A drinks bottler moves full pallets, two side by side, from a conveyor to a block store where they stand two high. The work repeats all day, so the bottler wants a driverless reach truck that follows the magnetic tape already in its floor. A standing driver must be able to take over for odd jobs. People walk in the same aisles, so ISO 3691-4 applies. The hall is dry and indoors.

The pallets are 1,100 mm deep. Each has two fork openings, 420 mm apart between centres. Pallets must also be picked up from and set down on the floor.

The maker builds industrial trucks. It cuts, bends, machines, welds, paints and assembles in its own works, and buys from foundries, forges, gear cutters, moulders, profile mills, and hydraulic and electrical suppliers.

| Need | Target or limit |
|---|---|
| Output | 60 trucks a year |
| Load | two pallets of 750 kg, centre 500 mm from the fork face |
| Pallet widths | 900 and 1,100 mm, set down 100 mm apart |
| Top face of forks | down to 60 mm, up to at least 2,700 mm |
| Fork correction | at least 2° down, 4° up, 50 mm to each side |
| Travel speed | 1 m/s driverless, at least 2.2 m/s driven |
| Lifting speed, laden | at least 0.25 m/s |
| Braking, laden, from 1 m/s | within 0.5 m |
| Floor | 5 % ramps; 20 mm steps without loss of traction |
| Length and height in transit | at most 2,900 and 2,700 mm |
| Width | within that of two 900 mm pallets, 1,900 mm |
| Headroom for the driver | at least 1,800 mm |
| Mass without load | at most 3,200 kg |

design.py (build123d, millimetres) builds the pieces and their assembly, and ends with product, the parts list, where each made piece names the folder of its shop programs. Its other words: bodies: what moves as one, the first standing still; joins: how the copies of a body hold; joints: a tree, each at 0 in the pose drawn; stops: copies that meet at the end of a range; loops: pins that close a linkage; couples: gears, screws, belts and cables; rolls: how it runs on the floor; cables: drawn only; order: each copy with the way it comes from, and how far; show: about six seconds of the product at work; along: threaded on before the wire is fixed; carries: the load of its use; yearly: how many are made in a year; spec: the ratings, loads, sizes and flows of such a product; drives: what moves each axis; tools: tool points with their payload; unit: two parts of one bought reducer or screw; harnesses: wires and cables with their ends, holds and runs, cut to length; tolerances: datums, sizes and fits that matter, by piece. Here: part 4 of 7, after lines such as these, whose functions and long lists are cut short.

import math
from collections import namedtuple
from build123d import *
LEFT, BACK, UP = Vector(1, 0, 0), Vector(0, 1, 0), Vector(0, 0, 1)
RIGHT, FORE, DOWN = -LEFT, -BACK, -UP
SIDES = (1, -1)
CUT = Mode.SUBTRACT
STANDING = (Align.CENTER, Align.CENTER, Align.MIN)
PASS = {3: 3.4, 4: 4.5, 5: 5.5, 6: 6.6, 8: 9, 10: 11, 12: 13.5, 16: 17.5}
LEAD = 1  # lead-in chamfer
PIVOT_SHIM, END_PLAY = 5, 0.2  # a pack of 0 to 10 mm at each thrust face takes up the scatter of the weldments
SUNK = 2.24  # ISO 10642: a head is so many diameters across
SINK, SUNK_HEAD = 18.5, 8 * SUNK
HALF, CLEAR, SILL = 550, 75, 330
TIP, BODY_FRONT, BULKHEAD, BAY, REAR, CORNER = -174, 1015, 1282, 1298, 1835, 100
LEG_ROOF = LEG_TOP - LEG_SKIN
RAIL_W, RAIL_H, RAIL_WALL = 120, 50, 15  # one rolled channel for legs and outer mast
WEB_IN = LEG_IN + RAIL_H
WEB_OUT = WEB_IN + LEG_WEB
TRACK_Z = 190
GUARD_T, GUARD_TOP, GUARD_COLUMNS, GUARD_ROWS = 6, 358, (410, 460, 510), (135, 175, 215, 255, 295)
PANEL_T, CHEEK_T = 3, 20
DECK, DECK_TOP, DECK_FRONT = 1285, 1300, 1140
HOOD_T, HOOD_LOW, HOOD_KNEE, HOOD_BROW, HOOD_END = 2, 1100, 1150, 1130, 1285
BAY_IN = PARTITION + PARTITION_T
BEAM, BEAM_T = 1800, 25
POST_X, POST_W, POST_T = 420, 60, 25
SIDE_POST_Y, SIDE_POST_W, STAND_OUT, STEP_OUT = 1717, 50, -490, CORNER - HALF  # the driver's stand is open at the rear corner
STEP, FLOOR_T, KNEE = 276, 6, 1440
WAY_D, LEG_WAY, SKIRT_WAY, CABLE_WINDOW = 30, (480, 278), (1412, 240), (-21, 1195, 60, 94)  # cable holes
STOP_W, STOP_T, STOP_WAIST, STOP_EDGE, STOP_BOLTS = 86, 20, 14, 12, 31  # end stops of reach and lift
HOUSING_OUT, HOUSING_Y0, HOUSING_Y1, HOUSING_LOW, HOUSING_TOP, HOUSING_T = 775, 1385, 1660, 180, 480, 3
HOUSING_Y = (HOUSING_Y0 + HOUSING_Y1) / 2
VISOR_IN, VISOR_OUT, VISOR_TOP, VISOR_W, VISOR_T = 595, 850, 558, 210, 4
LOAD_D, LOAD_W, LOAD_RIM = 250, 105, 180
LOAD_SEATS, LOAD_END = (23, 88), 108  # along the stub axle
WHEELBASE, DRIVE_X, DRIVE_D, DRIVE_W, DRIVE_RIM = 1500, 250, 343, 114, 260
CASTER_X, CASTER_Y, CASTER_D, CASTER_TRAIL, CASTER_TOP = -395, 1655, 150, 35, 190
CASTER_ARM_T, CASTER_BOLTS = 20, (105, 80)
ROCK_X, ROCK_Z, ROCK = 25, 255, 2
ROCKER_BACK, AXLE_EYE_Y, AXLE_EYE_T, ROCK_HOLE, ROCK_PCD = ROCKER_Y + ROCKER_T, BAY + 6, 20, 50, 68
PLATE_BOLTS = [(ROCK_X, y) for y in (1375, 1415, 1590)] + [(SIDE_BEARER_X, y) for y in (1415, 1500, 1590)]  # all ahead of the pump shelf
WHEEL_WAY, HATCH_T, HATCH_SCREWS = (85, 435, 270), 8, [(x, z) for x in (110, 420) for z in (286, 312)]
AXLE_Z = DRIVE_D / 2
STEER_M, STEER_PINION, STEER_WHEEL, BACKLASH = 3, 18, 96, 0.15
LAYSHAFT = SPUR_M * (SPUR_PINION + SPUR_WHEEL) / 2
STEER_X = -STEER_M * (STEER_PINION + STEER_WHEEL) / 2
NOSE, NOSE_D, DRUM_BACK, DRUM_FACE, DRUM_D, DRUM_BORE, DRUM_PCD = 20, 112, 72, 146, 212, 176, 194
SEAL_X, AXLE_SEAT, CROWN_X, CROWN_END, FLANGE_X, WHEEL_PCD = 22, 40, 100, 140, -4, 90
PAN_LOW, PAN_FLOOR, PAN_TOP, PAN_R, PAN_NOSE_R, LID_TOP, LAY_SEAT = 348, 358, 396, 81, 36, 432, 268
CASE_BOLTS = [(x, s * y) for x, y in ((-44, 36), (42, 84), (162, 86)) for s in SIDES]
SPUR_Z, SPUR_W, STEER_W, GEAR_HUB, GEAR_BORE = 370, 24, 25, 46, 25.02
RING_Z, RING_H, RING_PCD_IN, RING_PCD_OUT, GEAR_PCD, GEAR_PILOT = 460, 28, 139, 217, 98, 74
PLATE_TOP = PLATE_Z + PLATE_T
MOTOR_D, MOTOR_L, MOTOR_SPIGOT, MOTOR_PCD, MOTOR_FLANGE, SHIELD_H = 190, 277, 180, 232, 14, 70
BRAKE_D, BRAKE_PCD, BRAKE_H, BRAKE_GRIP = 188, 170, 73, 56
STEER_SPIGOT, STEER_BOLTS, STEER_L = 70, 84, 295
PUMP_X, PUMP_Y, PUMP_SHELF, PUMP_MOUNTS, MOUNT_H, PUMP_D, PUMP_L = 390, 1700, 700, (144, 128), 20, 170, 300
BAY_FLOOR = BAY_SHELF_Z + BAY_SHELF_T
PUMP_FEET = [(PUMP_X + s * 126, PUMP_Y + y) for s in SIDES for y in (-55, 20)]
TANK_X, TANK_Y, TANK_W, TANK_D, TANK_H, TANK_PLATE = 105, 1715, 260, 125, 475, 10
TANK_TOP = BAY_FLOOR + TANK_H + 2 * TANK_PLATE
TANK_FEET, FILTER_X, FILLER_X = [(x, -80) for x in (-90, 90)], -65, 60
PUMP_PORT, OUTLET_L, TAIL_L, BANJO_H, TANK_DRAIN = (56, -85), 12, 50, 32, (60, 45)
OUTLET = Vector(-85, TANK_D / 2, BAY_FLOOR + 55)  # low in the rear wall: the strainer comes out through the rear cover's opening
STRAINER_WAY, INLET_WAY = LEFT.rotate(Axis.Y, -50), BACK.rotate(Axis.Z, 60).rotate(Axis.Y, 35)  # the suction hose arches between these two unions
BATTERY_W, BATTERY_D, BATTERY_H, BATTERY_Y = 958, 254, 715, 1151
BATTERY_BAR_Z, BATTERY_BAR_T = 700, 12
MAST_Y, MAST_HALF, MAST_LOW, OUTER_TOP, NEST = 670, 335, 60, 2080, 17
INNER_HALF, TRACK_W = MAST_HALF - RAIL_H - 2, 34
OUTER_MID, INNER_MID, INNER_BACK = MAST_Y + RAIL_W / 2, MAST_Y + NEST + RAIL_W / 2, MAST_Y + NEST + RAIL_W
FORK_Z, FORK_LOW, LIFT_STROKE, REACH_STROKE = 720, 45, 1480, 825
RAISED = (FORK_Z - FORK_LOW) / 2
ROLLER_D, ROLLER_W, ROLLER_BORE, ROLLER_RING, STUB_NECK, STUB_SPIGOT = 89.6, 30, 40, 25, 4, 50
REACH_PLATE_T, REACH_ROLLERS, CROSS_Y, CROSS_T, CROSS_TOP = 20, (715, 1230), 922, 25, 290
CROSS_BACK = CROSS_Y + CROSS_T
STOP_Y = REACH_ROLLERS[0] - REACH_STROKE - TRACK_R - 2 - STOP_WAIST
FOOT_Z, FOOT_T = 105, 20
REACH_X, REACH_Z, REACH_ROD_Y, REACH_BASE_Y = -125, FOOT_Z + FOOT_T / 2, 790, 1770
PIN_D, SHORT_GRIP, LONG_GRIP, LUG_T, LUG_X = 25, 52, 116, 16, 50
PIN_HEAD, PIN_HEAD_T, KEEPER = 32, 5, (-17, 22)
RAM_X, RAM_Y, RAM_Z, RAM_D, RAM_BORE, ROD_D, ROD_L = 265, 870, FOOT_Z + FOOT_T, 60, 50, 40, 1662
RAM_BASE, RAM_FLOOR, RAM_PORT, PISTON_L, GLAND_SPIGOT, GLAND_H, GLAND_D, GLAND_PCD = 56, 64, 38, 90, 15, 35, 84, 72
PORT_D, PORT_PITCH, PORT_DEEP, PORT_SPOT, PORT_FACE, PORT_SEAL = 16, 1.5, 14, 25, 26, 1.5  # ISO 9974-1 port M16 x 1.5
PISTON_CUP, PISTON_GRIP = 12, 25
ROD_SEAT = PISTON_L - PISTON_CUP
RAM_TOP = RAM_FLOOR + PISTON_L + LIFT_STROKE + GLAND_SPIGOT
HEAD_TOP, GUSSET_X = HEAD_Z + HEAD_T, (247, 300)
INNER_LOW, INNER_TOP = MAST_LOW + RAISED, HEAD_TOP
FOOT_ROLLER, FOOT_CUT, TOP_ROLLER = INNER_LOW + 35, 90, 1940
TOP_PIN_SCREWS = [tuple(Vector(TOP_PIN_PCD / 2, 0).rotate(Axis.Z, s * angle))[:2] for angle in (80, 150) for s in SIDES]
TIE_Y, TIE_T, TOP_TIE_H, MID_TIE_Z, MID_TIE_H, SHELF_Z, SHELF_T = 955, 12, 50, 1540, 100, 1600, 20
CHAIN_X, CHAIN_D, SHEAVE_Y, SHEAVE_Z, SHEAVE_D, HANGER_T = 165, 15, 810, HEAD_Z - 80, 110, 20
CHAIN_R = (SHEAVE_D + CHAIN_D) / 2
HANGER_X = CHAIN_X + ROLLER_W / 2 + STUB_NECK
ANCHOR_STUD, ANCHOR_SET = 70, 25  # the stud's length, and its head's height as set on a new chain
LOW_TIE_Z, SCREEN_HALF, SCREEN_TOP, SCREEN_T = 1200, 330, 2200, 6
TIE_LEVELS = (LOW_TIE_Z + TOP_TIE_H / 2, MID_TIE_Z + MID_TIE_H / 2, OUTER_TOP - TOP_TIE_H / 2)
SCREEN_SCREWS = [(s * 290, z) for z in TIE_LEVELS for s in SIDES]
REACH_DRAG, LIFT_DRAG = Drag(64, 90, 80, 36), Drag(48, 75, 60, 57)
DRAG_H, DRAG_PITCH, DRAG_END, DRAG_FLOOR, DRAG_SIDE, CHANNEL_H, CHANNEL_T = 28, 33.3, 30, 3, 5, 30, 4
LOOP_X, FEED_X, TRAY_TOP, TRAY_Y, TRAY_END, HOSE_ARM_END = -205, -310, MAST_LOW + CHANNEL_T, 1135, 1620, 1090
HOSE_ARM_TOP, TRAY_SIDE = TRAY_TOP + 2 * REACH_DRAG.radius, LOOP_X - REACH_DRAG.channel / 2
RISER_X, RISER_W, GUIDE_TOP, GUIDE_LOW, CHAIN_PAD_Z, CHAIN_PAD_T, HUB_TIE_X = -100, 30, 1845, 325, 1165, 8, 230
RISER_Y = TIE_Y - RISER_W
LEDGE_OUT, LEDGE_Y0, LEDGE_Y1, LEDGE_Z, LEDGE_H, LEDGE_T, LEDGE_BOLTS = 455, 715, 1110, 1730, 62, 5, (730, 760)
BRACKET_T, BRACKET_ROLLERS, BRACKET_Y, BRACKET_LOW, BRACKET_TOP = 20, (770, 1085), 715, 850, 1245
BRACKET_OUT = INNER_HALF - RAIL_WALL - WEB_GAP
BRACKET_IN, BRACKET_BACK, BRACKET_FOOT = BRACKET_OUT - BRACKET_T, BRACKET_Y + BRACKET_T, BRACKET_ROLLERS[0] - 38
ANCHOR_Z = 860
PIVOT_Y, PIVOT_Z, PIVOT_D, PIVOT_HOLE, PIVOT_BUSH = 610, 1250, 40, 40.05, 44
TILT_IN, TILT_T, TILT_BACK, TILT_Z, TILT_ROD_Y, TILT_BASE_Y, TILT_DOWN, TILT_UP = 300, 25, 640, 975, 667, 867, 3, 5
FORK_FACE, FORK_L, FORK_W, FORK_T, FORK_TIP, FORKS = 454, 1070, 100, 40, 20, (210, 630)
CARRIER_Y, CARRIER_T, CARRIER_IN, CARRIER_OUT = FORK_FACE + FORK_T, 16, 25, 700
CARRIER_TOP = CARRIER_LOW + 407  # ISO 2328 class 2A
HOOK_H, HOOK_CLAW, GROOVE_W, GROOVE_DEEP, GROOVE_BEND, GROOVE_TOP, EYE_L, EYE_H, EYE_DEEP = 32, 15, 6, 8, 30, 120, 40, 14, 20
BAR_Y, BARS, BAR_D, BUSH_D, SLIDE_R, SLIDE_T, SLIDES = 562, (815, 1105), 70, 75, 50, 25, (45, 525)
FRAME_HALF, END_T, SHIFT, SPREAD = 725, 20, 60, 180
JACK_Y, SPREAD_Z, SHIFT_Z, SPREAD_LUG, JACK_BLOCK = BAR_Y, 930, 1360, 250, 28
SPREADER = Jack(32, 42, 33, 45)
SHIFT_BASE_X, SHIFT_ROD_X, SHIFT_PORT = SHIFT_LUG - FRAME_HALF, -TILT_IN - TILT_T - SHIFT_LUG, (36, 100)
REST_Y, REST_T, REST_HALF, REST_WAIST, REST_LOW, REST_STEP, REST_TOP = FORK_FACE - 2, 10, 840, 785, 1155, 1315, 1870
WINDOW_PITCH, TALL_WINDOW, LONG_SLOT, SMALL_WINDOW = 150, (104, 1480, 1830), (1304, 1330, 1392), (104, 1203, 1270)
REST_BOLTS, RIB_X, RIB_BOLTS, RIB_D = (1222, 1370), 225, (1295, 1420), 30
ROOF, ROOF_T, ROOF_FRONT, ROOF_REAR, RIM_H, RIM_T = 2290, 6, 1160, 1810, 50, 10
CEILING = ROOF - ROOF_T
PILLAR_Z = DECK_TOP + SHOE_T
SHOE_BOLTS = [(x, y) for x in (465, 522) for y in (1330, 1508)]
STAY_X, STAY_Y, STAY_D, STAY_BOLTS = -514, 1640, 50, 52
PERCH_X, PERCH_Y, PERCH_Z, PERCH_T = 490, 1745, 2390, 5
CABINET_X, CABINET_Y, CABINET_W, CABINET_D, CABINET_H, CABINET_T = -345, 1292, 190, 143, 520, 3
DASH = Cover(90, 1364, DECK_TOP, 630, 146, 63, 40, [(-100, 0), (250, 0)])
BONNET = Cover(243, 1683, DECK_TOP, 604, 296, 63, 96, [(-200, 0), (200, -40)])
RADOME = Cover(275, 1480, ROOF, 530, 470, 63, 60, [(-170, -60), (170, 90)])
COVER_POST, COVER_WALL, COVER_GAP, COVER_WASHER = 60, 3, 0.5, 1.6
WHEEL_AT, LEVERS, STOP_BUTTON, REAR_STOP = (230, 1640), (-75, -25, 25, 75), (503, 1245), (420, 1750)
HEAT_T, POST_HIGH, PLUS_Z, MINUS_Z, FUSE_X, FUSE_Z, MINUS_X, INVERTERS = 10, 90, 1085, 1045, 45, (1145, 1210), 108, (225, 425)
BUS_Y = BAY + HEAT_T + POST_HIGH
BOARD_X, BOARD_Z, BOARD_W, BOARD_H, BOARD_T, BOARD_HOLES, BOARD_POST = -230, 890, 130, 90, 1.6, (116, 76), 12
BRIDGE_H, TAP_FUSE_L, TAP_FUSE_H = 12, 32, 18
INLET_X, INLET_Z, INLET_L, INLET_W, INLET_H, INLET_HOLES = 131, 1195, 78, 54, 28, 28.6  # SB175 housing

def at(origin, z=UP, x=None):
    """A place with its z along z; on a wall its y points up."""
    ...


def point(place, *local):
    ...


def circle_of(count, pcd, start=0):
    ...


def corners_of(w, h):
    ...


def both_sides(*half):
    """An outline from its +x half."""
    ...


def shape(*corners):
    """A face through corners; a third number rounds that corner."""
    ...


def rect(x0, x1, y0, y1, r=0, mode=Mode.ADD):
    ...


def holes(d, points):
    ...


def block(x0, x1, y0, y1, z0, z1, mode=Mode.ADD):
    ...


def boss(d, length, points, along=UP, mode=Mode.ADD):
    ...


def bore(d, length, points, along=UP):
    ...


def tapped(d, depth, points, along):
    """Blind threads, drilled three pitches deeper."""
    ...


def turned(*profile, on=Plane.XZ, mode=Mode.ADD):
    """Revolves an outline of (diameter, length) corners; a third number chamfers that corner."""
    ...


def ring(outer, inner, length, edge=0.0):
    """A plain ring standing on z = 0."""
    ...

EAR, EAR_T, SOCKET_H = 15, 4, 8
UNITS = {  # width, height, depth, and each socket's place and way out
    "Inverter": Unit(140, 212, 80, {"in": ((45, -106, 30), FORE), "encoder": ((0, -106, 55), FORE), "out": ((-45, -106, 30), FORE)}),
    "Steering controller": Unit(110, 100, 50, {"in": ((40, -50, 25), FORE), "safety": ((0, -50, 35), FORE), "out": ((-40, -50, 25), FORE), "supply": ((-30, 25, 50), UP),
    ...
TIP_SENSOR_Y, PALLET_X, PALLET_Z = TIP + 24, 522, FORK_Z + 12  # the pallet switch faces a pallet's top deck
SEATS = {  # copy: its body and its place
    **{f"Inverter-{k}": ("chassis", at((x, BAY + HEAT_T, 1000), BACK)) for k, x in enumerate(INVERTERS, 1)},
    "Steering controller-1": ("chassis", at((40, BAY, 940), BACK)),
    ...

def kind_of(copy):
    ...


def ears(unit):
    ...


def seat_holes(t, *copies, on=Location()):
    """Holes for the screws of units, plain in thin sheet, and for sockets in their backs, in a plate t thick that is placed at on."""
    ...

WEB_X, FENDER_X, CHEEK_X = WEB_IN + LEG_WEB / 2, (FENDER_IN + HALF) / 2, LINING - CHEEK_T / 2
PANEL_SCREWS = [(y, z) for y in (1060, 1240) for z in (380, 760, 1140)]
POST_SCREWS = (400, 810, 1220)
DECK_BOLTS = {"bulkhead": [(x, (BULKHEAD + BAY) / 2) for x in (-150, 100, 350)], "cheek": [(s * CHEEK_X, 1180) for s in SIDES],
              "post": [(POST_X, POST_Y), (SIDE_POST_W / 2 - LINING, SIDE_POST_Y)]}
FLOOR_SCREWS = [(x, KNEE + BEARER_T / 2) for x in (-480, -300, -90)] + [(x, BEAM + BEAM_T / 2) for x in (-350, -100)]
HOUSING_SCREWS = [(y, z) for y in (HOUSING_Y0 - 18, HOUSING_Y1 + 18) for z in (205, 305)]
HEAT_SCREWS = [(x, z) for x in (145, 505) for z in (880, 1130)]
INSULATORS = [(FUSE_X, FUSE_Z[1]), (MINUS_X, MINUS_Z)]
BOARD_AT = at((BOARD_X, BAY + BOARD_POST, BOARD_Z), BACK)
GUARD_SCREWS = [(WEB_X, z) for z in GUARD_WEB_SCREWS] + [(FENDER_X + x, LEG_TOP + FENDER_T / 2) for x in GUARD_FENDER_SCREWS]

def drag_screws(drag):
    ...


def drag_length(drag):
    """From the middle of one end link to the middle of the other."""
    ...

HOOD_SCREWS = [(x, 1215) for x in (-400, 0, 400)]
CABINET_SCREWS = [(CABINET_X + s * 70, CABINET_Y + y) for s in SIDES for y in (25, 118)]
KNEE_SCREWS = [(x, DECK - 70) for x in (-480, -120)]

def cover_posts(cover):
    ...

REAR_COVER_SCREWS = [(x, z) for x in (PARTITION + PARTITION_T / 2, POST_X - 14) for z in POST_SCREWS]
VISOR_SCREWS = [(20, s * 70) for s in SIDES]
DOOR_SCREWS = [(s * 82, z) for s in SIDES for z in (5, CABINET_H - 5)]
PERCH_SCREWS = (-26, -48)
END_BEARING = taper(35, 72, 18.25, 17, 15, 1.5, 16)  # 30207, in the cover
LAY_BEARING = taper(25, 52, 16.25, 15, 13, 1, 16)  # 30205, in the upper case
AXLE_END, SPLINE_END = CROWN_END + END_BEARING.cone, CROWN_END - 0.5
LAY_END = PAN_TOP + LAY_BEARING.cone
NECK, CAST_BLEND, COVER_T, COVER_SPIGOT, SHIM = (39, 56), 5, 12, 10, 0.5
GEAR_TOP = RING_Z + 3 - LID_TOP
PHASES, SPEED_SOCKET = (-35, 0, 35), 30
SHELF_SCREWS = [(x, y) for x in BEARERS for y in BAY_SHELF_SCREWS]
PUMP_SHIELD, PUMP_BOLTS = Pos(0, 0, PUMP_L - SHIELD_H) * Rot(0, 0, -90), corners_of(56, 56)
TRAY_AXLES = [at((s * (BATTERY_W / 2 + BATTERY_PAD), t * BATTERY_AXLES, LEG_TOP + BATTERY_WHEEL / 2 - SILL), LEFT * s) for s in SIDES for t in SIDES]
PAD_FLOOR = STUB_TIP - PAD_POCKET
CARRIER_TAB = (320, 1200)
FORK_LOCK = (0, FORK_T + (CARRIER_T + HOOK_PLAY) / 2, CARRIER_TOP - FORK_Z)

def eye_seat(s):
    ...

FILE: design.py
def make_fork_eye():
    with BuildPart() as part:
        block(-EYE_L / 2 + 1, EYE_L / 2 - 1, -6, 6, 0, EYE_DEEP - 1)
        with Locations((0, 0, EYE_DEEP - 1)):
            CounterBoreHole(PASS[3] / 2, 3.2, 5, EYE_DEEP)
    return part.part


REST_SCREWS = [(s * x, z) for s in SIDES for x, zs in ((FRAME_HALF + END_T / 2, REST_BOLTS), (RIB_X, RIB_BOLTS)) for z in zs]


def make_backrest():
    with BuildPart() as part:
        with BuildSketch(Plane.XZ.offset(-REST_Y)):
            add(shape(*both_sides((REST_WAIST, REST_LOW, 15), (REST_WAIST, REST_STEP, 10), (REST_HALF, REST_STEP, 15), (REST_HALF, REST_TOP, 35))))
            for (w, low, high), count in ((TALL_WINDOW, 11), (LONG_SLOT, 1), (SMALL_WINDOW, 9)):
                with Locations((0, (low + high) / 2)), GridLocations(WINDOW_PITCH, 1, count, 1):
                    RectangleRounded(w, high - low, 16, mode=CUT)
            holes(PASS[12], REST_SCREWS)
        extrude(amount=REST_T)
        seat_holes(REST_T, "Selector valve-1")
    return part.part


def make_backrest_rib():
    with BuildPart() as part:
        block(-10, 10, 0, RIB_D, RIB_BOLTS[0] - 20, REST_TOP - 15)
        bore(12, RIB_D, [(0, 0, z) for z in RIB_BOLTS], BACK)
    return part.part


def make_backrest_edge():
    with BuildPart() as part:
        block(-5, 5, 0, RIB_D, REST_STEP + 15, REST_TOP - 30)
    return part.part


# ---------------------------------------------------------------- electrics

def housed(name):
    """A bought unit's case: a flange with ears, a rounded box and its sockets."""
    unit = UNITS[name]
    with BuildPart() as part:
        with BuildSketch():
            RectangleRounded(unit.w, unit.h, unit.corner or min(unit.w, unit.h) / 8)
        extrude(amount=unit.d)
        if unit.corner:
            fillet(part.edges().group_by(Axis.Z)[-1], unit.corner / 2)
        else:
            chamfer(part.edges().group_by(Axis.Z)[-1], 2)
        with BuildSketch():
            with Locations(*{(0, y) for _, y in ears(unit)}):
                RectangleRounded(unit.w + 3 * EAR, 20, 4)
            holes(PASS[unit.screw], ears(unit))
        extrude(amount=EAR_T)
        for spot, out in unit.sockets.values():
            boss(13, SOCKET_H + 3, [Vector(spot) - out * 3], out)
    return part.part


INVERTER_POSTS = [(0, PLUS_Z - 1000), (0, MINUS_Z - 1000), *[(-1.3 * x, -80) for x in PHASES]]
CONTACTOR_POSTS = [(0, s * (FUSE_Z[0] - PLUS_Z) / 2) for s in SIDES]


def make_inverter():
    with BuildPart() as part:
        add(housed("Inverter"))
        boss(20, POST_HIGH, INVERTER_POSTS)
        bore(8, 18, [(*p, POST_HIGH) for p in INVERTER_POSTS], DOWN)
    return part.part


def make_contactor():
    with BuildPart() as part:
        add(housed("Contactor"))
        boss(20, BUS_Y - BAY, CONTACTOR_POSTS)
        bore(8, 18, [(*p, BUS_Y - BAY) for p in CONTACTOR_POSTS], DOWN)
    return part.part


def make_valve_block():
    with BuildPart() as part:
        add(housed("Valve block"))
        boss(34, 62, [(x, 48, 35) for x in (-76, -38, 0, 38, 76)], BACK)  # coils
    return part.part


def make_laser_scanner():
    with BuildPart() as part:
        add(housed("Laser scanner"))
        turned((0, 35), (58, 35), (72, 64), (72, 70, 2), (0, 70))
    return part.part

def low_scanner(name):  # its head hangs down and scans 145 mm above the floor
    with BuildPart() as part:
        add(housed(name))
        turned((0, 0), (58, 0), (72, 29), (72, 35, 2), (0, 35), on=Plane((0, -UNITS[name].h / 2, 56), x_dir=LEFT, z_dir=DOWN))
    return part.part


def make_tip_transducer():  # looks out through a hole of the tip guard, flush with its face
    with BuildPart() as part:
        turned((0, 0), (18, 0), (18, TIP_SENSOR_Y - UNITS["Tip sensor"].h / 2 - TIP + GUARD_T, LEAD), (0, TIP_SENSOR_Y - UNITS["Tip sensor"].h / 2 - TIP + GUARD_T))
    return part.part


def make_side_sensor_window():
    with BuildPart() as part:
        with BuildSketch():
            RectangleRounded(100, 130, 25)
        extrude(amount=22, taper=15)
    return part.part


def make_mode_panel():
    with BuildPart() as part:
        add(housed("Mode panel"))
        boss(24, 12, [(x, 0, 55) for x in (-90, -30, 30, 90)])  # key switch and buttons
        boss(16, 60, [(158, -34, 12)], LEFT)
        block(212, 268, -55, -5, 2, 58)  # sounder
    return part.part


def make_lamp_lens():
    with BuildPart() as part:
        Cylinder(21, 22, align=STANDING)
        fillet(part.edges().sort_by(Axis.Z)[-1], 15)
    return part.part


def make_lever_unit():
    with BuildPart() as part:
        add(housed("Lever unit"))
        boss(10, 70, [(x, 0, 40) for x in LEVERS])
        boss(22, 40, [(x, 0, 105) for x in LEVERS])
        fillet(part.edges().group_by(Axis.Z)[-1], 7)
    return part.part


def make_mast_camera():
    with BuildPart() as part:
        with Locations((0, 0, 335)):
            Box(92, 60, 64)
        fillet(part.edges().filter_by(Axis.Y), 12)
        boss(34, 305, [(0, 0, 0)])
        boss(36, 12, [(-18, -30, 335)], FORE)
        add(housed("Mast camera"))
    return part.part


def make_wheel_spindle():
    with BuildPart() as part:
        Cylinder(10, 45, align=STANDING)
        block(7, 10, -10, 10, 25, 45, CUT)
        tapped(8, 18, [(0, 0, 45)], DOWN)
    return part.part


def make_steering_wheel():
    with BuildPart() as part:
        Cylinder(26, 24, align=STANDING)
        with Locations((0, 0, 16)):
            Torus(105, 12)
            with PolarLocations(62, 3, 270):
                Box(84, 22, 9)
        boss(34, 50, [(0, -72, 18)])
        fillet(part.edges().group_by(Axis.Z)[-1], 12)
        with BuildSketch():
            Circle(10.05)
            rect(7.05, 12, -12, 12, mode=CUT)
        extrude(amount=20, mode=CUT)
        bore(PASS[8], 24, [(0, 0, 0)])
    return part.part


def make_stop_button():
    with BuildPart() as part:
        turned((0, -16), (22, -16), (22, 0), (29.5, 0), (29.5, 11, 1), (0, 11))
        block(-7, 7, -6, 6, -47, -16)  # contact blocks
    return part.part


def make_stop_head():
    with BuildPart() as part:
        turned((0, 11), (20, 11), (20, 20), (40, 22), (40, 39, 5), (0, 39))
    return part.part


def make_stop_nut():
    return ring(29, 22, 6)


def make_heat_plate():
    with BuildPart() as part:
        with BuildSketch(Plane.XZ.offset(-BAY - HEAT_T)):
            rect(128, 522, 865, 1145, 6)
            holes(PASS[8], HEAT_SCREWS)
        extrude(amount=HEAT_T)
        seat_holes(HEAT_T, "Inverter-1", "Inverter-2")
    return part.part


BUS_T = 4


def bus_bar(first):
    with BuildPart() as part:
        with BuildSketch(Plane.XZ):
            rect(first - 14, INVERTERS[1] + 14, -12.5, 12.5, 3)
            holes(PASS[8], [(x, 0) for x in (first, *INVERTERS)])
        extrude(amount=-BUS_T)
    return part.part


def make_plus_bar():
    return bus_bar(FUSE_X)


def make_minus_bar():
    return bus_bar(MINUS_X)


def make_battery_socket():
    with BuildPart() as part:
        Box(INLET_L, INLET_W, INLET_H, align=STANDING)
        fillet(part.edges().filter_by(Axis.X), 3)
        bore(PASS[6], INLET_H, [(0, s * INLET_HOLES / 2) for s in SIDES])
    return part.part


def make_main_fuse():
    span = FUSE_Z[1] - FUSE_Z[0]
    with BuildPart() as part:
        with BuildSketch():
            SlotCenterToCenter(span, 22, rotation=90)
            holes(PASS[8], [(0, s * span / 2) for s in SIDES])
        extrude(amount=BUS_T)
        block(-14, 14, -18, 18, -4, 10)
    return part.part


def make_tap_fuse():  # its strap goes under a bus bar's bolt, and the wire's lug on its own insulated terminal
    with BuildPart() as part:
        with BuildSketch():
            rect(-10, TAP_FUSE_L + 11, -11, 11, 3)
            holes(PASS[8], [(0, 0)])
        extrude(amount=2)
        with BuildSketch(), Locations((TAP_FUSE_L, 0)):
            RectangleRounded(22, 22, 3)
        extrude(amount=TAP_FUSE_H)
        bore(8, TAP_FUSE_H - 2, [(TAP_FUSE_L, 0, TAP_FUSE_H)], DOWN)
    return part.part


def spacer_post(af, length, d):
    """A hexagon post, tapped at the top, with a stud below."""
    with BuildPart() as part:
        with BuildSketch():
            RegularPolygon(af / 2, 6, major_radius=False)
        extrude(amount=length)
        boss(d, 1.5 * d, [(0, 0, 0)], DOWN)
        bore(d, 2.25 * d, [(0, 0, length)], DOWN)
    return part.part


def make_insulator():
    return spacer_post(26, BUS_Y - BAY, 8)


def make_board_post():
    return spacer_post(7, BOARD_POST, 4)


def make_cover_post():
    return spacer_post(13, COVER_POST, 6)


def make_valve_board():
    with BuildPart() as part:
        with BuildSketch():
            Rectangle(BOARD_W, BOARD_H)
            holes(4.3, corners_of(*BOARD_HOLES))
        extrude(amount=BOARD_T)
    return part.part


# ---------------------------------------------------------------- standard fasteners

CAP_HEAD = {3: 5.5, 4: 7, 5: 8.5, 6: 10, 8: 13, 10: 16, 12: 18}
BUTTON_HEAD = {5: (9.5, 2.75), 6: (10.5, 3.3), 8: (14, 4.4), 10: (17.5, 5.5)}
HEX_HEAD = {8: (13, 5.3), 10: (16, 6.4), 12: (18, 7.5), 16: (24, 10)}


def make_screw(standard):
    family, size = standard.split()
    d, length = map(int, size[1:].split("x"))
    with BuildPart() as part:
        boss(d, length, [(0, 0, 0)], DOWN)
        if family == "ISO10642":
            turned((0, 0), (SUNK * d, 0), (0, -SUNK * d / 2))
            with BuildSketch():
                RegularPolygon(0.31 * d, 6, major_radius=False)
            extrude(amount=-0.4 * d, mode=CUT)
        elif family == "ISO4017":
            with BuildSketch():
                RegularPolygon(HEX_HEAD[d][0] / 2, 6, major_radius=False)
            extrude(amount=HEX_HEAD[d][1])
        else:
            head, high = BUTTON_HEAD[d] if family == "ISO7380" else (CAP_HEAD[d], d)
            Cylinder(head / 2, high, align=STANDING)
            if family == "ISO7380":
                chamfer(part.edges().sort_by(Axis.Z)[-1], 0.75 * high)
            with BuildSketch(Plane.XY.offset(high)):
                RegularPolygon(d * (0.31 if family == "ISO7380" else 0.4), 6, major_radius=False)
            extrude(amount=-0.55 * high, mode=CUT)
    return part.part


def nut(d, across, high):
    with BuildPart() as part:
        with BuildSketch():
            RegularPolygon(across / 2, 6, major_radius=False)
            Circle(d / 2, mode=CUT)
        extrude(amount=high)
    return part.part


def make_stiff_nut(d):  # ISO 7040
    across, high, over_ring = {5: (8, 4.7, 6.2), 6: (10, 5.2, 7)}[d]
    with BuildPart() as part:
        add(nut(d, across, high))
        add(ring(across - 1, d, over_ring))
    return part.part


def make_anchor_nut():  # ISO 4032
    return nut(16, 24, 14.8)


def make_jam_nut():  # ISO 4035
    return nut(16, 24, 8)


# ---------------------------------------------------------------- places

TRUCK, OVER = Location(), Rot(0, 180, 0)
DRIVE = Pos(DRIVE_X, WHEELBASE)
AXLE, LAY = DRIVE * at((0, 0, AXLE_Z), LEFT), DRIVE * Pos(LAYSHAFT, 0)
ROTOR, STEERER = DRIVE * Rot(0, 0, 180), DRIVE * Pos(STEER_X, 0) * Rot(0, 0, 180 / STEER_PINION)
AXLE_SEATS = [AXLE * Pos(0, 0, AXLE_SEAT), AXLE * Pos(0, 0, CROWN_END + END_BEARING.width) * OVER]
LAY_SEATS = [LAY * Pos(0, 0, LAY_SEAT), LAY * Pos(0, 0, PAN_TOP + LAY_BEARING.width) * OVER]
MOTOR_TOP = PLATE_TOP + MOTOR_L
PUMP, TANK, BATTERY = Pos(PUMP_X, PUMP_Y, PUMP_SHELF + MOUNT_H), Pos(TANK_X, TANK_Y), Pos(0, BATTERY_Y, SILL)
STRAINER = TANK * at(OUTLET + BACK * OUTLET_L, BACK, STRAINER_WAY)
SHIELDS = [DRIVE * Pos(0, 0, MOTOR_TOP - SHIELD_H), PUMP * PUMP_SHIELD]
CASTER, CABINET = Pos(CASTER_X, CASTER_Y, CASTER_TOP), Pos(CABINET_X, CABINET_Y, DECK_TOP)
ROCK_PINS = [at((ROCK_X, BULKHEAD, ROCK_Z), BACK), at((ROCK_X, REAR, ROCK_Z), FORE)]
ROCK_BUSHES = [at((ROCK_X, AXLE_EYE_Y, ROCK_Z), BACK), at((ROCK_X, ROCKER_BACK, ROCK_Z), FORE)]
PIVOT_SHIMS = [bush * Pos(0, 0, -PIVOT_SHIM - END_PLAY) for bush in ROCK_BUSHES] + [
    at((s * x, PIVOT_Y, PIVOT_Z), LEFT * s) for x in (BRACKET_OUT + END_PLAY, TILT_IN + TILT_T) for s in SIDES]
BATTERY_ROLLERS = [BATTERY * place for place in TRAY_AXLES]
HUBS = [at((s * WEB_OUT, 0, LOAD_D / 2), LEFT * s) for s in SIDES]
FLANKS = [at((s * HALF, HOUSING_Y, 0), UP, LEFT * s) for s in SIDES]
RAMS = [Pos(s * RAM_X, RAM_Y, RAM_Z) for s in SIDES]
BURST_VALVES = [r * at((0, PORT_FACE + PORT_SEAL, RAM_PORT), BACK, way) for r, way in zip(RAMS, (UP, LEFT))]
LYING, UPRIGHT = (TRUCK, OVER), (TRUCK, Rot(0, 0, 180))  # a plate on the left, and turned over for the right
PISTON_Z = RAM_FLOOR + RAISED
STUBS = [  # the copy it is welded to, that copy's body, and the place
    *[(f"Reach plate-{k}", "outer mast", at((s * (MAST_HALF + REACH_PLATE_T), y, TRACK_Z), LEFT * s)) for k, s in enumerate(SIDES, 1) for y in REACH_ROLLERS],
    *[(f"{side} inner rail-1", "inner mast", at((s * INNER_HALF, OUTER_MID, FOOT_ROLLER), LEFT * s)) for side, s in (("Left", 1), ("Right", -1))],
    *[(f"Bracket cheek-{k}", "lift bracket", at((s * BRACKET_OUT, INNER_MID, z), LEFT * s)) for k, s in enumerate(SIDES, 1) for z in BRACKET_ROLLERS],
    *[(f"Sheave hanger-{k}", "inner mast", at((s * HANGER_X, SHEAVE_Y, SHEAVE_Z), RIGHT * s)) for k, s in enumerate(SIDES, 1)],
]
TOP_PINS = [at((s * (MAST_HALF - RAIL_WALL), INNER_MID, TOP_ROLLER), RIGHT * s, BACK) for s in SIDES]
ROLLERS = [(body, place * Pos(0, 0, STUB_NECK)) for body, place in [s[1:] for s in STUBS[:10]] + [("outer mast", p) for p in TOP_PINS]]
SHEAVES = [place * Pos(0, 0, STUB_NECK) for _, _, place in STUBS[10:]]
LONG_PINS = [at((LONG_GRIP / 2, y, TILT_Z), LEFT, BACK) for y in (TILT_BASE_Y, TILT_ROD_Y)]
PADS = [place * Pos(0, 0, PAD_FLOOR - STUB_NECK) for _, place in ROLLERS]
END_STOPS = [*[at((s * (WEB_IN - RAIL_WALL), STOP_Y, TRACK_Z), RIGHT * s, UP * s) for s in SIDES],
             *[at((s * (INNER_HALF - RAIL_WALL), INNER_MID, INNER_TOP), RIGHT * s, BACK * s) for s in SIDES]]
SLIDE_AT = [Vector(s * x, BAR_Y, z) for s in SIDES for x in SLIDES for z in BARS]
CHEEK_BORES = [Vector(s * (TILT_IN + TILT_T / 2), BAR_Y, z) for s in SIDES for z in BARS]
JACKS = [at((s * (FRAME_HALF + END_T), JACK_Y, SPREAD_Z), RIGHT * s) for s in SIDES]
SHIFT_EYES = [Pos(x, JACK_Y, SHIFT_Z) for x in (SHIFT_BASE_X, SHIFT_ROD_X)]
SHIFTER = at(SHIFT_EYES[0].position, LEFT)
SHORT_PINS = [Pos(REACH_X, y, REACH_Z + SHORT_GRIP / 2) for y in (REACH_BASE_Y, REACH_ROD_Y)]
SHIFT_PINS = [eye * Pos(0, 0, SHORT_GRIP / 2) for eye in SHIFT_EYES]
TINES = [("Right hand fork-1", FORKS[0], 1), ("Left hand fork-1", FORKS[1], -1), ("Left hand fork-2", -FORKS[0], -1), ("Right hand fork-2", -FORKS[1], 1)]
EYES = [at(eye_seat(s) + (x, FORK_FACE, FORK_Z), LEFT * s) for _, x, s in TINES]
ANCHORS = [Pos(s * CHAIN_X, y, z + SHELF_T + ANCHOR_SET) for y, z in ((SHEAVE_Y + CHAIN_R, SHELF_Z), (SHEAVE_Y - CHAIN_R + 3, ANCHOR_Z)) for s in SIDES]
STOPS = [(Pos(s * STOP_BUTTON[0], STOP_BUTTON[1], DECK_TOP + HOOD_T), HOOD_T) for s in SIDES] + [(Pos(*REAR_STOP, DECK_TOP + BONNET.h), COVER_WALL)]
COVER_POSTS = [Vector(*p, cover.z) for cover in (DASH, BONNET, RADOME) for p in cover_posts(cover)]
REACH_CHAIN, LIFT_CHAIN = Pos(LOOP_X, TRAY_Y + DRAG_END / 2, TRAY_TOP), at((RISER_X, RISER_Y - CHANNEL_T, GUIDE_TOP - DRAG_END / 2), FORE, RIGHT)
DRAG_ENDS = {  # the hold of the harness: its copy, body, chain and place
    "v3": ("Reach chain end-1", "chassis", REACH_DRAG, REACH_CHAIN),
    "v4": ("Reach chain end-2", "outer mast", REACH_DRAG, Pos(LOOP_X, HOSE_ARM_END - DRAG_END / 2, HOSE_ARM_TOP)),
    "k4": ("Lift chain end-1", "outer mast", LIFT_DRAG, LIFT_CHAIN),
    "k5": ("Lift chain end-2", "lift bracket", LIFT_DRAG, at((RISER_X, BRACKET_BACK + CHAIN_PAD_T, CHAIN_PAD_Z), BACK, LEFT)),
}
INLET = at((INLET_X, BULKHEAD, INLET_Z), FORE)
TAPS = [(FUSE_X, FUSE_Z[0]), (INVERTERS[1], PLUS_Z)]
TAP_FUSES = [at((x, BUS_Y + BUS_T, z), BACK, way) for (x, z), way in zip(TAPS, (LEFT, UP))]
SPINDLE_Z = DECK_TOP + UNITS["Steering sensor"].d

# ---------------------------------------------------------------- screws

Screw = namedtuple("Screw", "copy group standard body place")
SCREWS, NUTS = [], []  # screws in tapped holes go in with medium threadlocker; nuts lock themselves or have a jam nut
IN_CABINET = {"Guidance computer": CABINET_T, "Safety controller": CABINET_T}
ON_SHEET = {"Laser scanner": HOUSING_T, "Side sensor": HOUSING_T, "Optical link": PANEL_T} | IN_CABINET
SCREW_NAMES = {"ISO4762": "Cap screw", "ISO7380": "Button screw", "ISO4017": "Hexagon bolt", "ISO10642": "Countersunk screw"}


def screw_name(standard):
    family, size = standard.split()
    return f"{SCREW_NAMES[family]} {size}"


def screw(group, standard, body, out, points, on=TRUCK):
    """Lists screws that go in at one step; points are where their heads bear, and out is the way that the heads face."""
    for p in points:
        count = sum(s.standard == standard for s in SCREWS)
        SCREWS.append(Screw(f"{screw_name(standard)}-{count + 1}", group, standard, body, on * at(p, out)))


def bolt(group, standard, out, points, grip, on):
    """Screws through sheet of the chassis, each with a self-locking nut."""
    screw(group, standard, "chassis", out, points, on)
    size = standard.split()[1].partition("x")[0]
    for p in points:
        count = sum(n.standard == size for n in NUTS)
        NUTS.append(Screw(f"Stiff nut {size}-{count + 1}", group, size, "chassis", on * at(Vector(p) - out * grip, -out)))


def screws_of(standard):
    piece = make_screw(standard)
    return [s.place * piece for s in SCREWS if s.standard == standard]


for copy, (body, place) in SEATS.items():
    unit = UNITS[kind_of(copy)]
    sheet = ON_SHEET.get(kind_of(copy))
    if kind_of(copy) in IN_CABINET:
        bolt(copy, "ISO7380 M5x16", DOWN, [(*p, -sheet) for p in ears(unit)], sheet + EAR_T, place)
    elif sheet:
        bolt(copy, "ISO7380 M5x16", UP, [(*p, EAR_T) for p in ears(unit)], sheet + EAR_T, place)
    else:
        screw(copy, "ISO4762 M5x10" if unit.screw == 5 else "ISO4762 M8x16", body, UP, [(*p, EAR_T) for p in ears(unit)], place)
for k, s in enumerate(SIDES, 1):
    out, forks = LEFT * s, "left forks" if s > 0 else "right forks"
    screw(f"load wheel {k}", "ISO4017 M12x30", "chassis", UP, [(0, 0, LOAD_END + 6)], HUBS[k - 1])
    screw("tip guards", "ISO7380 M8x16", "chassis", FORE, [(s * x, TIP - GUARD_T, z) for x, z in GUARD_SCREWS])
    screw(f"panel {k}", "ISO7380 M6x12", "chassis", out, [(s * HALF, *p) for p in PANEL_SCREWS + [(SIDE_POST_Y, z) for z in POST_SCREWS if s < 0]])
    screw(f"housing {k}", "ISO7380 M8x12", "chassis", out, [(s * (HALF + HOUSING_T), *p) for p in HOUSING_SCREWS])
    bolt(f"visor {k}", "ISO7380 M6x16", UP, [(*p, HOUSING_TOP + VISOR_T) for p in VISOR_SCREWS], VISOR_T + HOUSING_T, FLANKS[k - 1])
    screw("guard", "ISO4017 M12x25", "chassis", UP, [(s * x, y, PILLAR_Z) for x, y in SHOE_BOLTS] + [(STAY_X, STAY_Y + s * STAY_BOLTS, PILLAR_Z)])
    screw("perches", "ISO7380 M6x12", "chassis", UP, [(s * (PERCH_X + x), PERCH_Y, ROOF + PERCH_T) for x in PERCH_SCREWS])
    screw(f"gland {k}", "ISO4762 M6x45", "outer mast", UP, [(*p, RAM_TOP + GLAND_H) for p in circle_of(6, GLAND_PCD)], RAMS[k - 1])
    screw(f"piston {k}", "ISO4762 M12x45", "inner mast", DOWN, [(0, 0, PISTON_Z + ROD_SEAT - PISTON_GRIP)], RAMS[k - 1])
    screw("ram feet", "ISO4017 M12x35", "outer mast", DOWN, [(s * RAM_X, RAM_Y, FOOT_Z)])
    screw("rod heads", "ISO4017 M12x45", "inner mast", UP, [(s * RAM_X, RAM_Y, HEAD_TOP)])
    screw(f"top pin {k}", "ISO4762 M8x20", "outer mast", DOWN, [(*p, -RAIL_WALL - 8) for p in TOP_PIN_SCREWS], TOP_PINS[k - 1])
    screw(f"bars {k}", "ISO4017 M16x45", "shift frame", out, [(s * (FRAME_HALF + END_T), BAR_Y, z) for z in BARS])
    screw(f"spread rod {k}", "ISO4017 M12x35", forks, -out, [(s * (SPREAD_LUG - 20), JACK_Y, SPREAD_Z)])
    screw(f"fork locks {k}", "ISO4017 M16x45", forks, UP, [(s * x, FORK_FACE + FORK_LOCK[1], CARRIER_TOP + HOOK_H) for x in FORKS])
for k, place in enumerate(JACKS, 1):
    screw(f"jack {k}", "ISO4762 M10x35", "shift frame", DOWN, [(0, s * SPREADER.bolts, 10 - JACK_BLOCK) for s in SIDES], place)
for k, place in enumerate(END_STOPS, 1):
    screw(f"end stop {k}", "ISO4762 M10x30", "chassis" if k < 3 else "inner mast", UP, [(s * STOP_BOLTS, STOP_EDGE, STOP_T) for s in SIDES], place)
for k, place in enumerate(ROCK_PINS, 1):
    screw(f"axle pin {k}", ("ISO4762 M8x20", "ISO4762 M8x35")[k - 1], "chassis", DOWN, [(*p, -8) for p in circle_of(4, ROCK_PCD, 45)], place)
for k, (place, body) in enumerate(zip(LONG_PINS, ("lift bracket", "tilt frame")), 1):
    screw(f"pin {k}", "ISO4762 M6x20", body, UP, [(*KEEPER, PIN_HEAD_T)], place)
for k, place in enumerate(EYES, 1):
    screw(f"eye {k}", "ISO4762 M3x20", "left forks" if k < 3 else "right forks", UP, [(0, 0, EYE_DEEP - 6)], place)
for k, place in enumerate(SHIELDS):
    screw(f"motor terminals {k + 1}", "ISO4017 M8x12", ("rear axle", "chassis")[k], LEFT, [((MOTOR_D, PUMP_D)[k] / 2 + 16, y, 30) for y in PHASES], place)
screw("backrest", "ISO4017 M12x30", "shift frame", FORE, [(x, REST_Y - REST_T, z) for x, z in REST_SCREWS if abs(x) > RIB_X])
screw("ribs", "ISO4017 M12x30", "shift frame", FORE, [(x, REST_Y - REST_T, z) for x, z in REST_SCREWS if abs(x) == RIB_X])
for copy, body, drag, place in DRAG_ENDS.values():
    screw(copy, "ISO10642 M5x8", body, UP, [(*p, DRAG_FLOOR) for p in drag_screws(drag)], place)
screw("screen", "ISO7380 M6x16", "outer mast", BACK, [(x, TIE_Y + TIE_T + SCREEN_T + COVER_WASHER, z) for x, z in SCREEN_SCREWS])
screw("ledge", "ISO7380 M8x16", "outer mast", LEFT, [(MAST_HALF + LEDGE_T, y, LEDGE_Z + 38) for y in LEDGE_BOLTS])
screw("caster", "ISO4017 M10x20", "rear axle", DOWN, [(*p, -10) for p in corners_of(*CASTER_BOLTS)], CASTER)
screw("panel end", "ISO7380 M6x12", "chassis", BACK, [(POST_X + 14, REAR, z) for z in POST_SCREWS])
screw("axle end", "ISO4017 M12x30", "drive wheel", UP, [(0, 0, AXLE_END + 6)], AXLE)
screw("drive wheel", "ISO4017 M12x30", "drive wheel", DOWN, [(*p, FLANGE_X - 16) for p in circle_of(6, WHEEL_PCD)], AXLE)
screw("case cover", "ISO4762 M8x25", "gearbox", UP, [(*p, DRUM_FACE + COVER_T) for p in circle_of(8, DRUM_PCD, 22.5)], AXLE)
screw("layshaft", "ISO7380 M8x16", "layshaft", UP, [(0, 0, LAY_END + 3)], LAY)
screw("upper case", "ISO4762 M10x35", "gearbox", UP, [(*p, LID_TOP - 16) for p in CASE_BOLTS], DRIVE)
screw("steering gear", "ISO4762 M10x50", "gearbox", UP, [(*p, LID_TOP + GEAR_TOP) for p in circle_of(6, GEAR_PCD)], DRIVE)
screw("inner ring", "ISO10642 M8x45", "gearbox", DOWN, [(*p, LID_TOP + (SINK - SUNK_HEAD) / 2) for p in circle_of(12, RING_PCD_IN)], DRIVE)
screw("outer ring", "ISO4762 M8x35", "rear axle", DOWN, [(*p, RING_Z + 8.6) for p in circle_of(12, RING_PCD_OUT)], DRIVE)
screw("motor pinion", "ISO7380 M8x16", "traction rotor", DOWN, [(0, 0, SPUR_Z - 3)], DRIVE)
screw("steering pinion", "ISO7380 M8x16", "steering pinion", DOWN, [(0, 0, LID_TOP - 4)], STEERER)
screw("traction motor", "ISO4762 M10x25", "rear axle", UP, [(*p, PLATE_TOP + MOTOR_FLANGE) for p in circle_of(4, MOTOR_PCD, 45)], DRIVE)
screw("brake", "ISO4762 M8x70", "rear axle", UP, [(*p, MOTOR_TOP + BRAKE_GRIP) for p in circle_of(3, BRAKE_PCD, 90)], DRIVE)
screw("steering motor", "ISO4762 M8x25", "rear axle", UP, [(STEER_X + x, y, PLATE_TOP + 10) for x, y in corners_of(STEER_BOLTS, STEER_BOLTS)], DRIVE)
screw("drive plate", "ISO4017 M12x45", "rear axle", UP, [(*p, PLATE_TOP) for p in PLATE_BOLTS])
screw("wheel hatch", "ISO7380 M8x16", "chassis", BACK, [(x, REAR + HATCH_T, z) for x, z in HATCH_SCREWS])
screw("pump shelf", "ISO10642 M8x30", "chassis", UP, [(*p, BAY_FLOOR - (SINK - SUNK_HEAD) / 2) for p in SHELF_SCREWS])
screw("mount feet", "ISO4762 M8x12", "chassis", DOWN, [(*p, -MOUNT_H - 5) for p in corners_of(*PUMP_MOUNTS)], PUMP)
screw("pump motor", "ISO7380 M8x16", "chassis", UP, [(*p, 9) for p in corners_of(*PUMP_MOUNTS)], PUMP)
screw("gear pump", "ISO4762 M8x140", "chassis", DOWN, [(*p, -130) for p in PUMP_BOLTS], PUMP)
screw("pump bracket", "ISO4762 M8x20", "chassis", UP, [(*p, BAY_FLOOR + 5) for p in PUMP_FEET])
screw("tank", "ISO4762 M8x20", "chassis", UP, [(*p, BAY_FLOOR + TANK_PLATE) for p in TANK_FEET], TANK)
screw("filter", "ISO4762 M8x20", "chassis", UP, [(FILTER_X + s * 48, 0, TANK_TOP + 10) for s in SIDES], TANK)
screw("heat plate", "ISO4762 M8x20", "chassis", BACK, [(x, BAY + HEAT_T, z) for x, z in HEAT_SCREWS])
screw("bus bars", "ISO4017 M8x20", "chassis", BACK, [
    (x, BUS_Y + BUS_T + 2 * ((x, z) in TAPS), z) for x, z in [(x, z) for x in INVERTERS for z in (PLUS_Z, MINUS_Z)] + INSULATORS + [(FUSE_X, PLUS_Z), (FUSE_X, FUSE_Z[0])]])
screw("bus bars", "ISO4017 M8x12", "chassis", BACK, [point(SEATS[f"Inverter-{k}"][1], *p, POST_HIGH) for k in (1, 2) for p in INVERTER_POSTS[2:]])
screw("bus bars", "ISO4017 M8x12", "chassis", BACK, [point(place, TAP_FUSE_L, 0, TAP_FUSE_H) for place in TAP_FUSES])
screw("battery socket", "ISO4762 M6x40", "chassis", UP, [(0, s * INLET_HOLES / 2, INLET_H) for s in SIDES], INLET)
screw("board", "ISO4762 M4x8", "chassis", UP, [(*p, BOARD_T) for p in corners_of(*BOARD_HOLES)], BOARD_AT)
screw("battery bar", "ISO7380 M10x25", "chassis", FORE, [(s * CHEEK_X, BODY_FRONT + HOOD_T - BATTERY_BAR_T, BATTERY_BAR_Z) for s in SIDES])
screw("deck", "ISO10642 M8x30", "chassis", UP, [(*p, DECK_TOP - (SINK - SUNK_HEAD) / 2) for row in DECK_BOLTS.values() for p in row])
screw("cabinet", "ISO4762 M6x20", "chassis", UP, [(*p, DECK_TOP + 10) for p in CABINET_SCREWS])
screw("door", "ISO4762 M5x10", "chassis", BACK, [(x, CABINET_D + 2, z) for x, z in DOOR_SCREWS], CABINET)

screw("floor", "ISO7380 M8x16", "chassis", UP, [(x, y, STEP + FLOOR_T + (2 if y < BEAM else 0)) for x, y in FLOOR_SCREWS])
screw("knee panel", "ISO7380 M6x12", "chassis", BACK, [(x, KNEE + 2, z) for x, z in KNEE_SCREWS])
screw("rear cover", "ISO7380 M6x12", "chassis", BACK, [(x, REAR, z) for x, z in REAR_COVER_SCREWS])
screw("hood top", "ISO7380 M6x12", "chassis", UP, [(*p, DECK_TOP + HOOD_T) for p in HOOD_SCREWS])
screw("hood front", "ISO7380 M6x12", "chassis", FORE, [(s * CHEEK_X, BODY_FRONT, HOOD_LOW + 22) for s in SIDES])
for p in COVER_POSTS:
    screw("roof cover" if p.Z == ROOF else "covers", "ISO7380 M6x12", "chassis", UP, [p + UP * (COVER_POST + COVER_WALL + COVER_WASHER)])
screw("steering wheel", "ISO7380 M8x16", "steering wheel", UP, [(*WHEEL_AT, SPINDLE_Z + 49)])


# ---------------------------------------------------------------- wiring and hoses

FREE_LENGTHS = {  # of each run, between its plugs and ties
    "Upper": {"pc u0": 135, "u0 u1": 205, "stop2 u1": 440, "u1 u2": 255, "u2 levers": 220, "u2 u3": 330, "u3 u4": 155, "u3 mode": 230, "u3 stop1": 345, "u3 r1": 1285,
        "r1 display": 200, "r1 lamp": 290, "r1 radio": 250, "r1 r2": 310, "r2 roof1": 290, "r2 r3": 450, "r3 r4": 435, "r4 roof2": 235, "u4 wheel": 290, "u4 stop3": 300,
        "u4 link": 285, "safety u0": 165, "u3 key": 230, "u3 relay": 230},
    "Main": {"pc m0": 155, "safety m0": 160, "m0 m1": 235, "m1 m2": 184, "m1 contactor": 455, "m2 board": 220, "m2 b1": 455, "m2 m3": 290,
        "m3 pedal": 610, "m3 m4": 300, "m4 leg2": 1350, "m4 h2": 315, "h2 scanner2": 265, "h2 side2": 225, "b1 steer": 170, "b1 b2": 270, "f2 guide2": 192, "b2 b3": 270,
        "b3 pump": 130, "b3 l1": 415, "l1 leg1": 1350, "l1 h1": 315, "h1 scanner1": 265, "h1 side1": 225, "field m0": 130, "leg2 tip2": 290, "b1 brake": 375, "b1 sto": 215,
        "b1 f1": 395, "f1 reach": 350, "f1 guide1": 1885, "f1 f2": 500, "b3 speed": 420, "leg1 tip1": 290, "flanks m0": 175, "m1 fuses": 380, "f2 scanner3": 355,
        "h1 flank1": 275, "h2 flank2": 275},
    "Battery leads": {"plus plug": 310, "minus plug": 395},
    "Mast feed": {"lift v0": 121, "feed v0": 127, "return v0": 124, "board v0": 580, "v0 v1": 185, "v1 v2": 100, "v2 v3": 400, "v3 v4": drag_length(REACH_DRAG), "v4 rams": 325,
        "v4 k0": 400, "k0 k1": 452, "k1 k2": 240, "k2 k3": 370, "k2 k6": 550, "k3 k4": 480, "k6 hub in": 380, "k6 hub out": 420,
        "k4 k5": drag_length(LIFT_DRAG), "k5 tilt feed": 465, "k5 tilt return": 465, "k5 tilt bus": 430},
    "Carriage": {"P c1": 125, "T c1": 125, "bus c1": 84, "c1 c2": 382, "c2 P in": 125, "c2 T in": 125, "c2 bus in": 76},
    "Jack hoses 1": {"A1 near1": 280, "B1 near1": 280, "near1 far1": 280, "far1 end1": 410, "end1 A1 jack": 205, "end1 B1 jack": 205, "S1 near1": 255, "end1 S1 jack": 205},
    "Fork trunk 1": {"a rib1": 305, "rib1 tab1": 495, "tab1 b": 350},
    "Jack hoses 2": {"A2 near2": 280, "B2 near2": 275, "A3 near2": 280, "B3 near2": 280, "near2 far2": 280, "far2 end2": 410, "near2 A3 jack": 265, "near2 B3 jack": 255, "near2 S3 jack": 260,
        "end2 A2 jack": 205, "end2 B2 jack": 205, "S2 near2": 250, "S3 near2": 255, "end2 S2 jack": 205},
    "Fork trunk 2": {"a rib2": 305, "rib2 tab2": 495, "tab2 b": 350},
    "Fork tip 1": {"eye g1": 81, "g1 g2": 420, "g2 g3": 460, "g3 g4": 145, "g4 plug": 120},
    "Fork tip 2": {"eye g1": 81, "g1 g2": 420, "g2 g3": 460, "g3 g4": 145, "g4 plug": 120},
    "Fork tip 3": {"eye g1": 81, "g1 g2": 420, "g2 g3": 460, "g3 g4": 145, "g4 plug": 120},
    "Fork tip 4": {"eye g1": 81, "g1 g2": 420, "g2 g3": 460, "g3 g4": 145, "g4 plug": 120},
    "Power": {"plug plus": 285, "plug minus": 480},
    "Ram hose right": {"a x1": 190, "x1 b": 136},
    "Fuse feed": {"plus box": 215, "minus box": 360}, "Precharge": {"box bar": 160},
    "Converter feed": {"a b": 310}, "Bus 1": {"a b": 165}, "Bus 2": {"a b": 170}, "Valve coils": {"a b": 245}, "Reach hose B": {"a b": 360}, "Reach hose A": {"a b": 350},
    "Lift encoder": {"a b": 565}, "Camera": {"a b": 260}, "Tilt hose A": {"a b": 180}, "Tilt hose B": {"a b": 180},
    "Traction phase U": {"a b": 490}, "Traction phase V": {"a b": 440}, "Traction phase W": {"a b": 395}, "Pump phase U": {"a b": 270}, "Pump phase V": {"a b": 275},
    "Pump phase W": {"a b": 275}, "Traction encoder": {"a b": 485}, "Steering feed": {"a b": 400}, "Return hose": {"a b": 710},
    "Ram hose left": {"a b": 455}, "Tilt stroke": {"a b": 230}, "Pallet 1": {"a b": 75}, "Pallet 2": {"a b": 75}, "Pump encoder": {"a b": 475},
    "Pressure hose": {"a b": 825}, "Suction hose": {"a b": 345}, "Steering motor": {"a b": 410}, "Converter output": {"a b": 105},
}
TIES = {  # a welded tie bridge: the copy it stands on, where, the way it stands, the way the bundle runs, and the bundle's diameter
    "u1": ("Deck-1", (-235, 1400, DECK), DOWN, LEFT, 22),
    "u2": ("Deck-1", (10, 1410, DECK), DOWN, LEFT, 21),
    "u3": ("Deck-1", (330, 1420, DECK), DOWN, LEFT, 21),
    "u4": ("Deck-1", (400, 1520, DECK), DOWN, BACK, 11),
    "r1": ("Roof plate-1", (400, 1385, CEILING), DOWN, LEFT, 14),
    "r2": ("Roof plate-1", (380, 1640, CEILING), DOWN, BACK, 10),
    "r3": ("Roof plate-1", (40, 1775, CEILING), DOWN, LEFT, 5),
    "r4": ("Roof plate-1", (-380, 1770, CEILING), DOWN, LEFT, 5),
    "m1": ("Bulkhead-1", (-390, BAY, 1160), BACK, UP, 34),
    "m2": ("Bulkhead-1", (-400, BAY, 980), BACK, UP, 29),
    "m3": ("Bulkhead-1", (-420, BAY, 700), BACK, UP, 16),
    "m4": ("Bulkhead-1", (-LEG_WAY[0], BAY, 420), BACK, UP, 14),
    "b1": ("Bulkhead-1", (-130, BAY, 770), BACK, LEFT, 25),
    "b2": ("Bulkhead-1", (130, BAY, 770), BACK, LEFT, 18),
    "b3": ("Bulkhead-1", (390, BAY, 770), BACK, LEFT, 18),
    "l1": ("Bulkhead-1", (LEG_WAY[0], BAY, 420), BACK, UP, 14),
    "f1": ("Bulkhead-1", (-26, BAY, 450), BACK, UP, 14),
    "f2": ("Partition-1", (BAY_IN, 1600, 130), LEFT, BACK, 11),
    **{f"v{k}": ("Battery floor-1", (FEED_X, y, LEG_ROOF), DOWN, BACK, 28) for k, y in enumerate((1250, 1150), 1)},
    **{f"k{k}": ("Hose riser-1", (RISER_X - RISER_W / 2, TIE_Y - RISER_W / 2, z), RIGHT, UP, 22) for k, z in enumerate((550, 1000))},
    "k2": ("Low tie-1", (RISER_X, TIE_Y + TIE_T, TIE_LEVELS[0]), BACK, UP, 22),
    "k3": ("Middle tie-1", (RISER_X, TIE_Y + TIE_T, TIE_LEVELS[1]), BACK, UP, 22),
    "k6": ("Middle tie-1", (HUB_TIE_X, TIE_Y + TIE_T, TIE_LEVELS[1]), BACK, LEFT, 14),
    "x1": ("Cross plate-1", (REACH_X, CROSS_BACK, 200), BACK, LEFT, 11),
    "c1": ("Bracket plate-1", (103, BRACKET_BACK, 1150), BACK, UP, 18),
    "c2": ("Hose stay-1", (55, REST_Y + 192, LONG_SLOT[2] + 10), UP, BACK, 18),
}
for k, s in enumerate(SIDES, 1):
    TIES |= {
        f"leg{k}": (f"Leg web-{k}", (s * WEB_OUT, 110, LEG_WAY[1]), LEFT * s, BACK, 5),
        f"near{k}": ("Backrest-1", (s * 370, REST_Y, 1450), BACK, LEFT, 20),
        f"far{k}": ("Backrest-1", (s * 640, REST_Y, 1450), BACK, LEFT, 20),
        f"end{k}": (f"End plate-{k}", (s * (FRAME_HALF + END_T), JACK_Y + 12, 1170), LEFT * s, UP, 18),
        f"rib{k}": (f"Backrest rib-{k}", (s * RIB_X, REST_Y + RIB_D, 1335), BACK, LEFT, 6),
        f"tab{k}": (f"Fork carrier-{k}", (s * CARRIER_TAB[0], CARRIER_Y + CARRIER_T / 2, CARRIER_TAB[1]), UP, LEFT, 6),
    }
BRIDGES = {name: f"Tie bridge-{k}" for k, name in enumerate(TIES, 1)}

# Kinds of cable: name, diameter, and cores as net, pin of a round plug (IEC 61076-2-101, CiA 303-1), colour, amps
SENSOR = ("4x0.25 screened cable", 5, [("+24V", 1, "brown", 0.3), ("{}_A", 2, "white", 0.02), ("0V", 3, "blue", 0.3), ("{}_B", 4, "black", 0.02)])
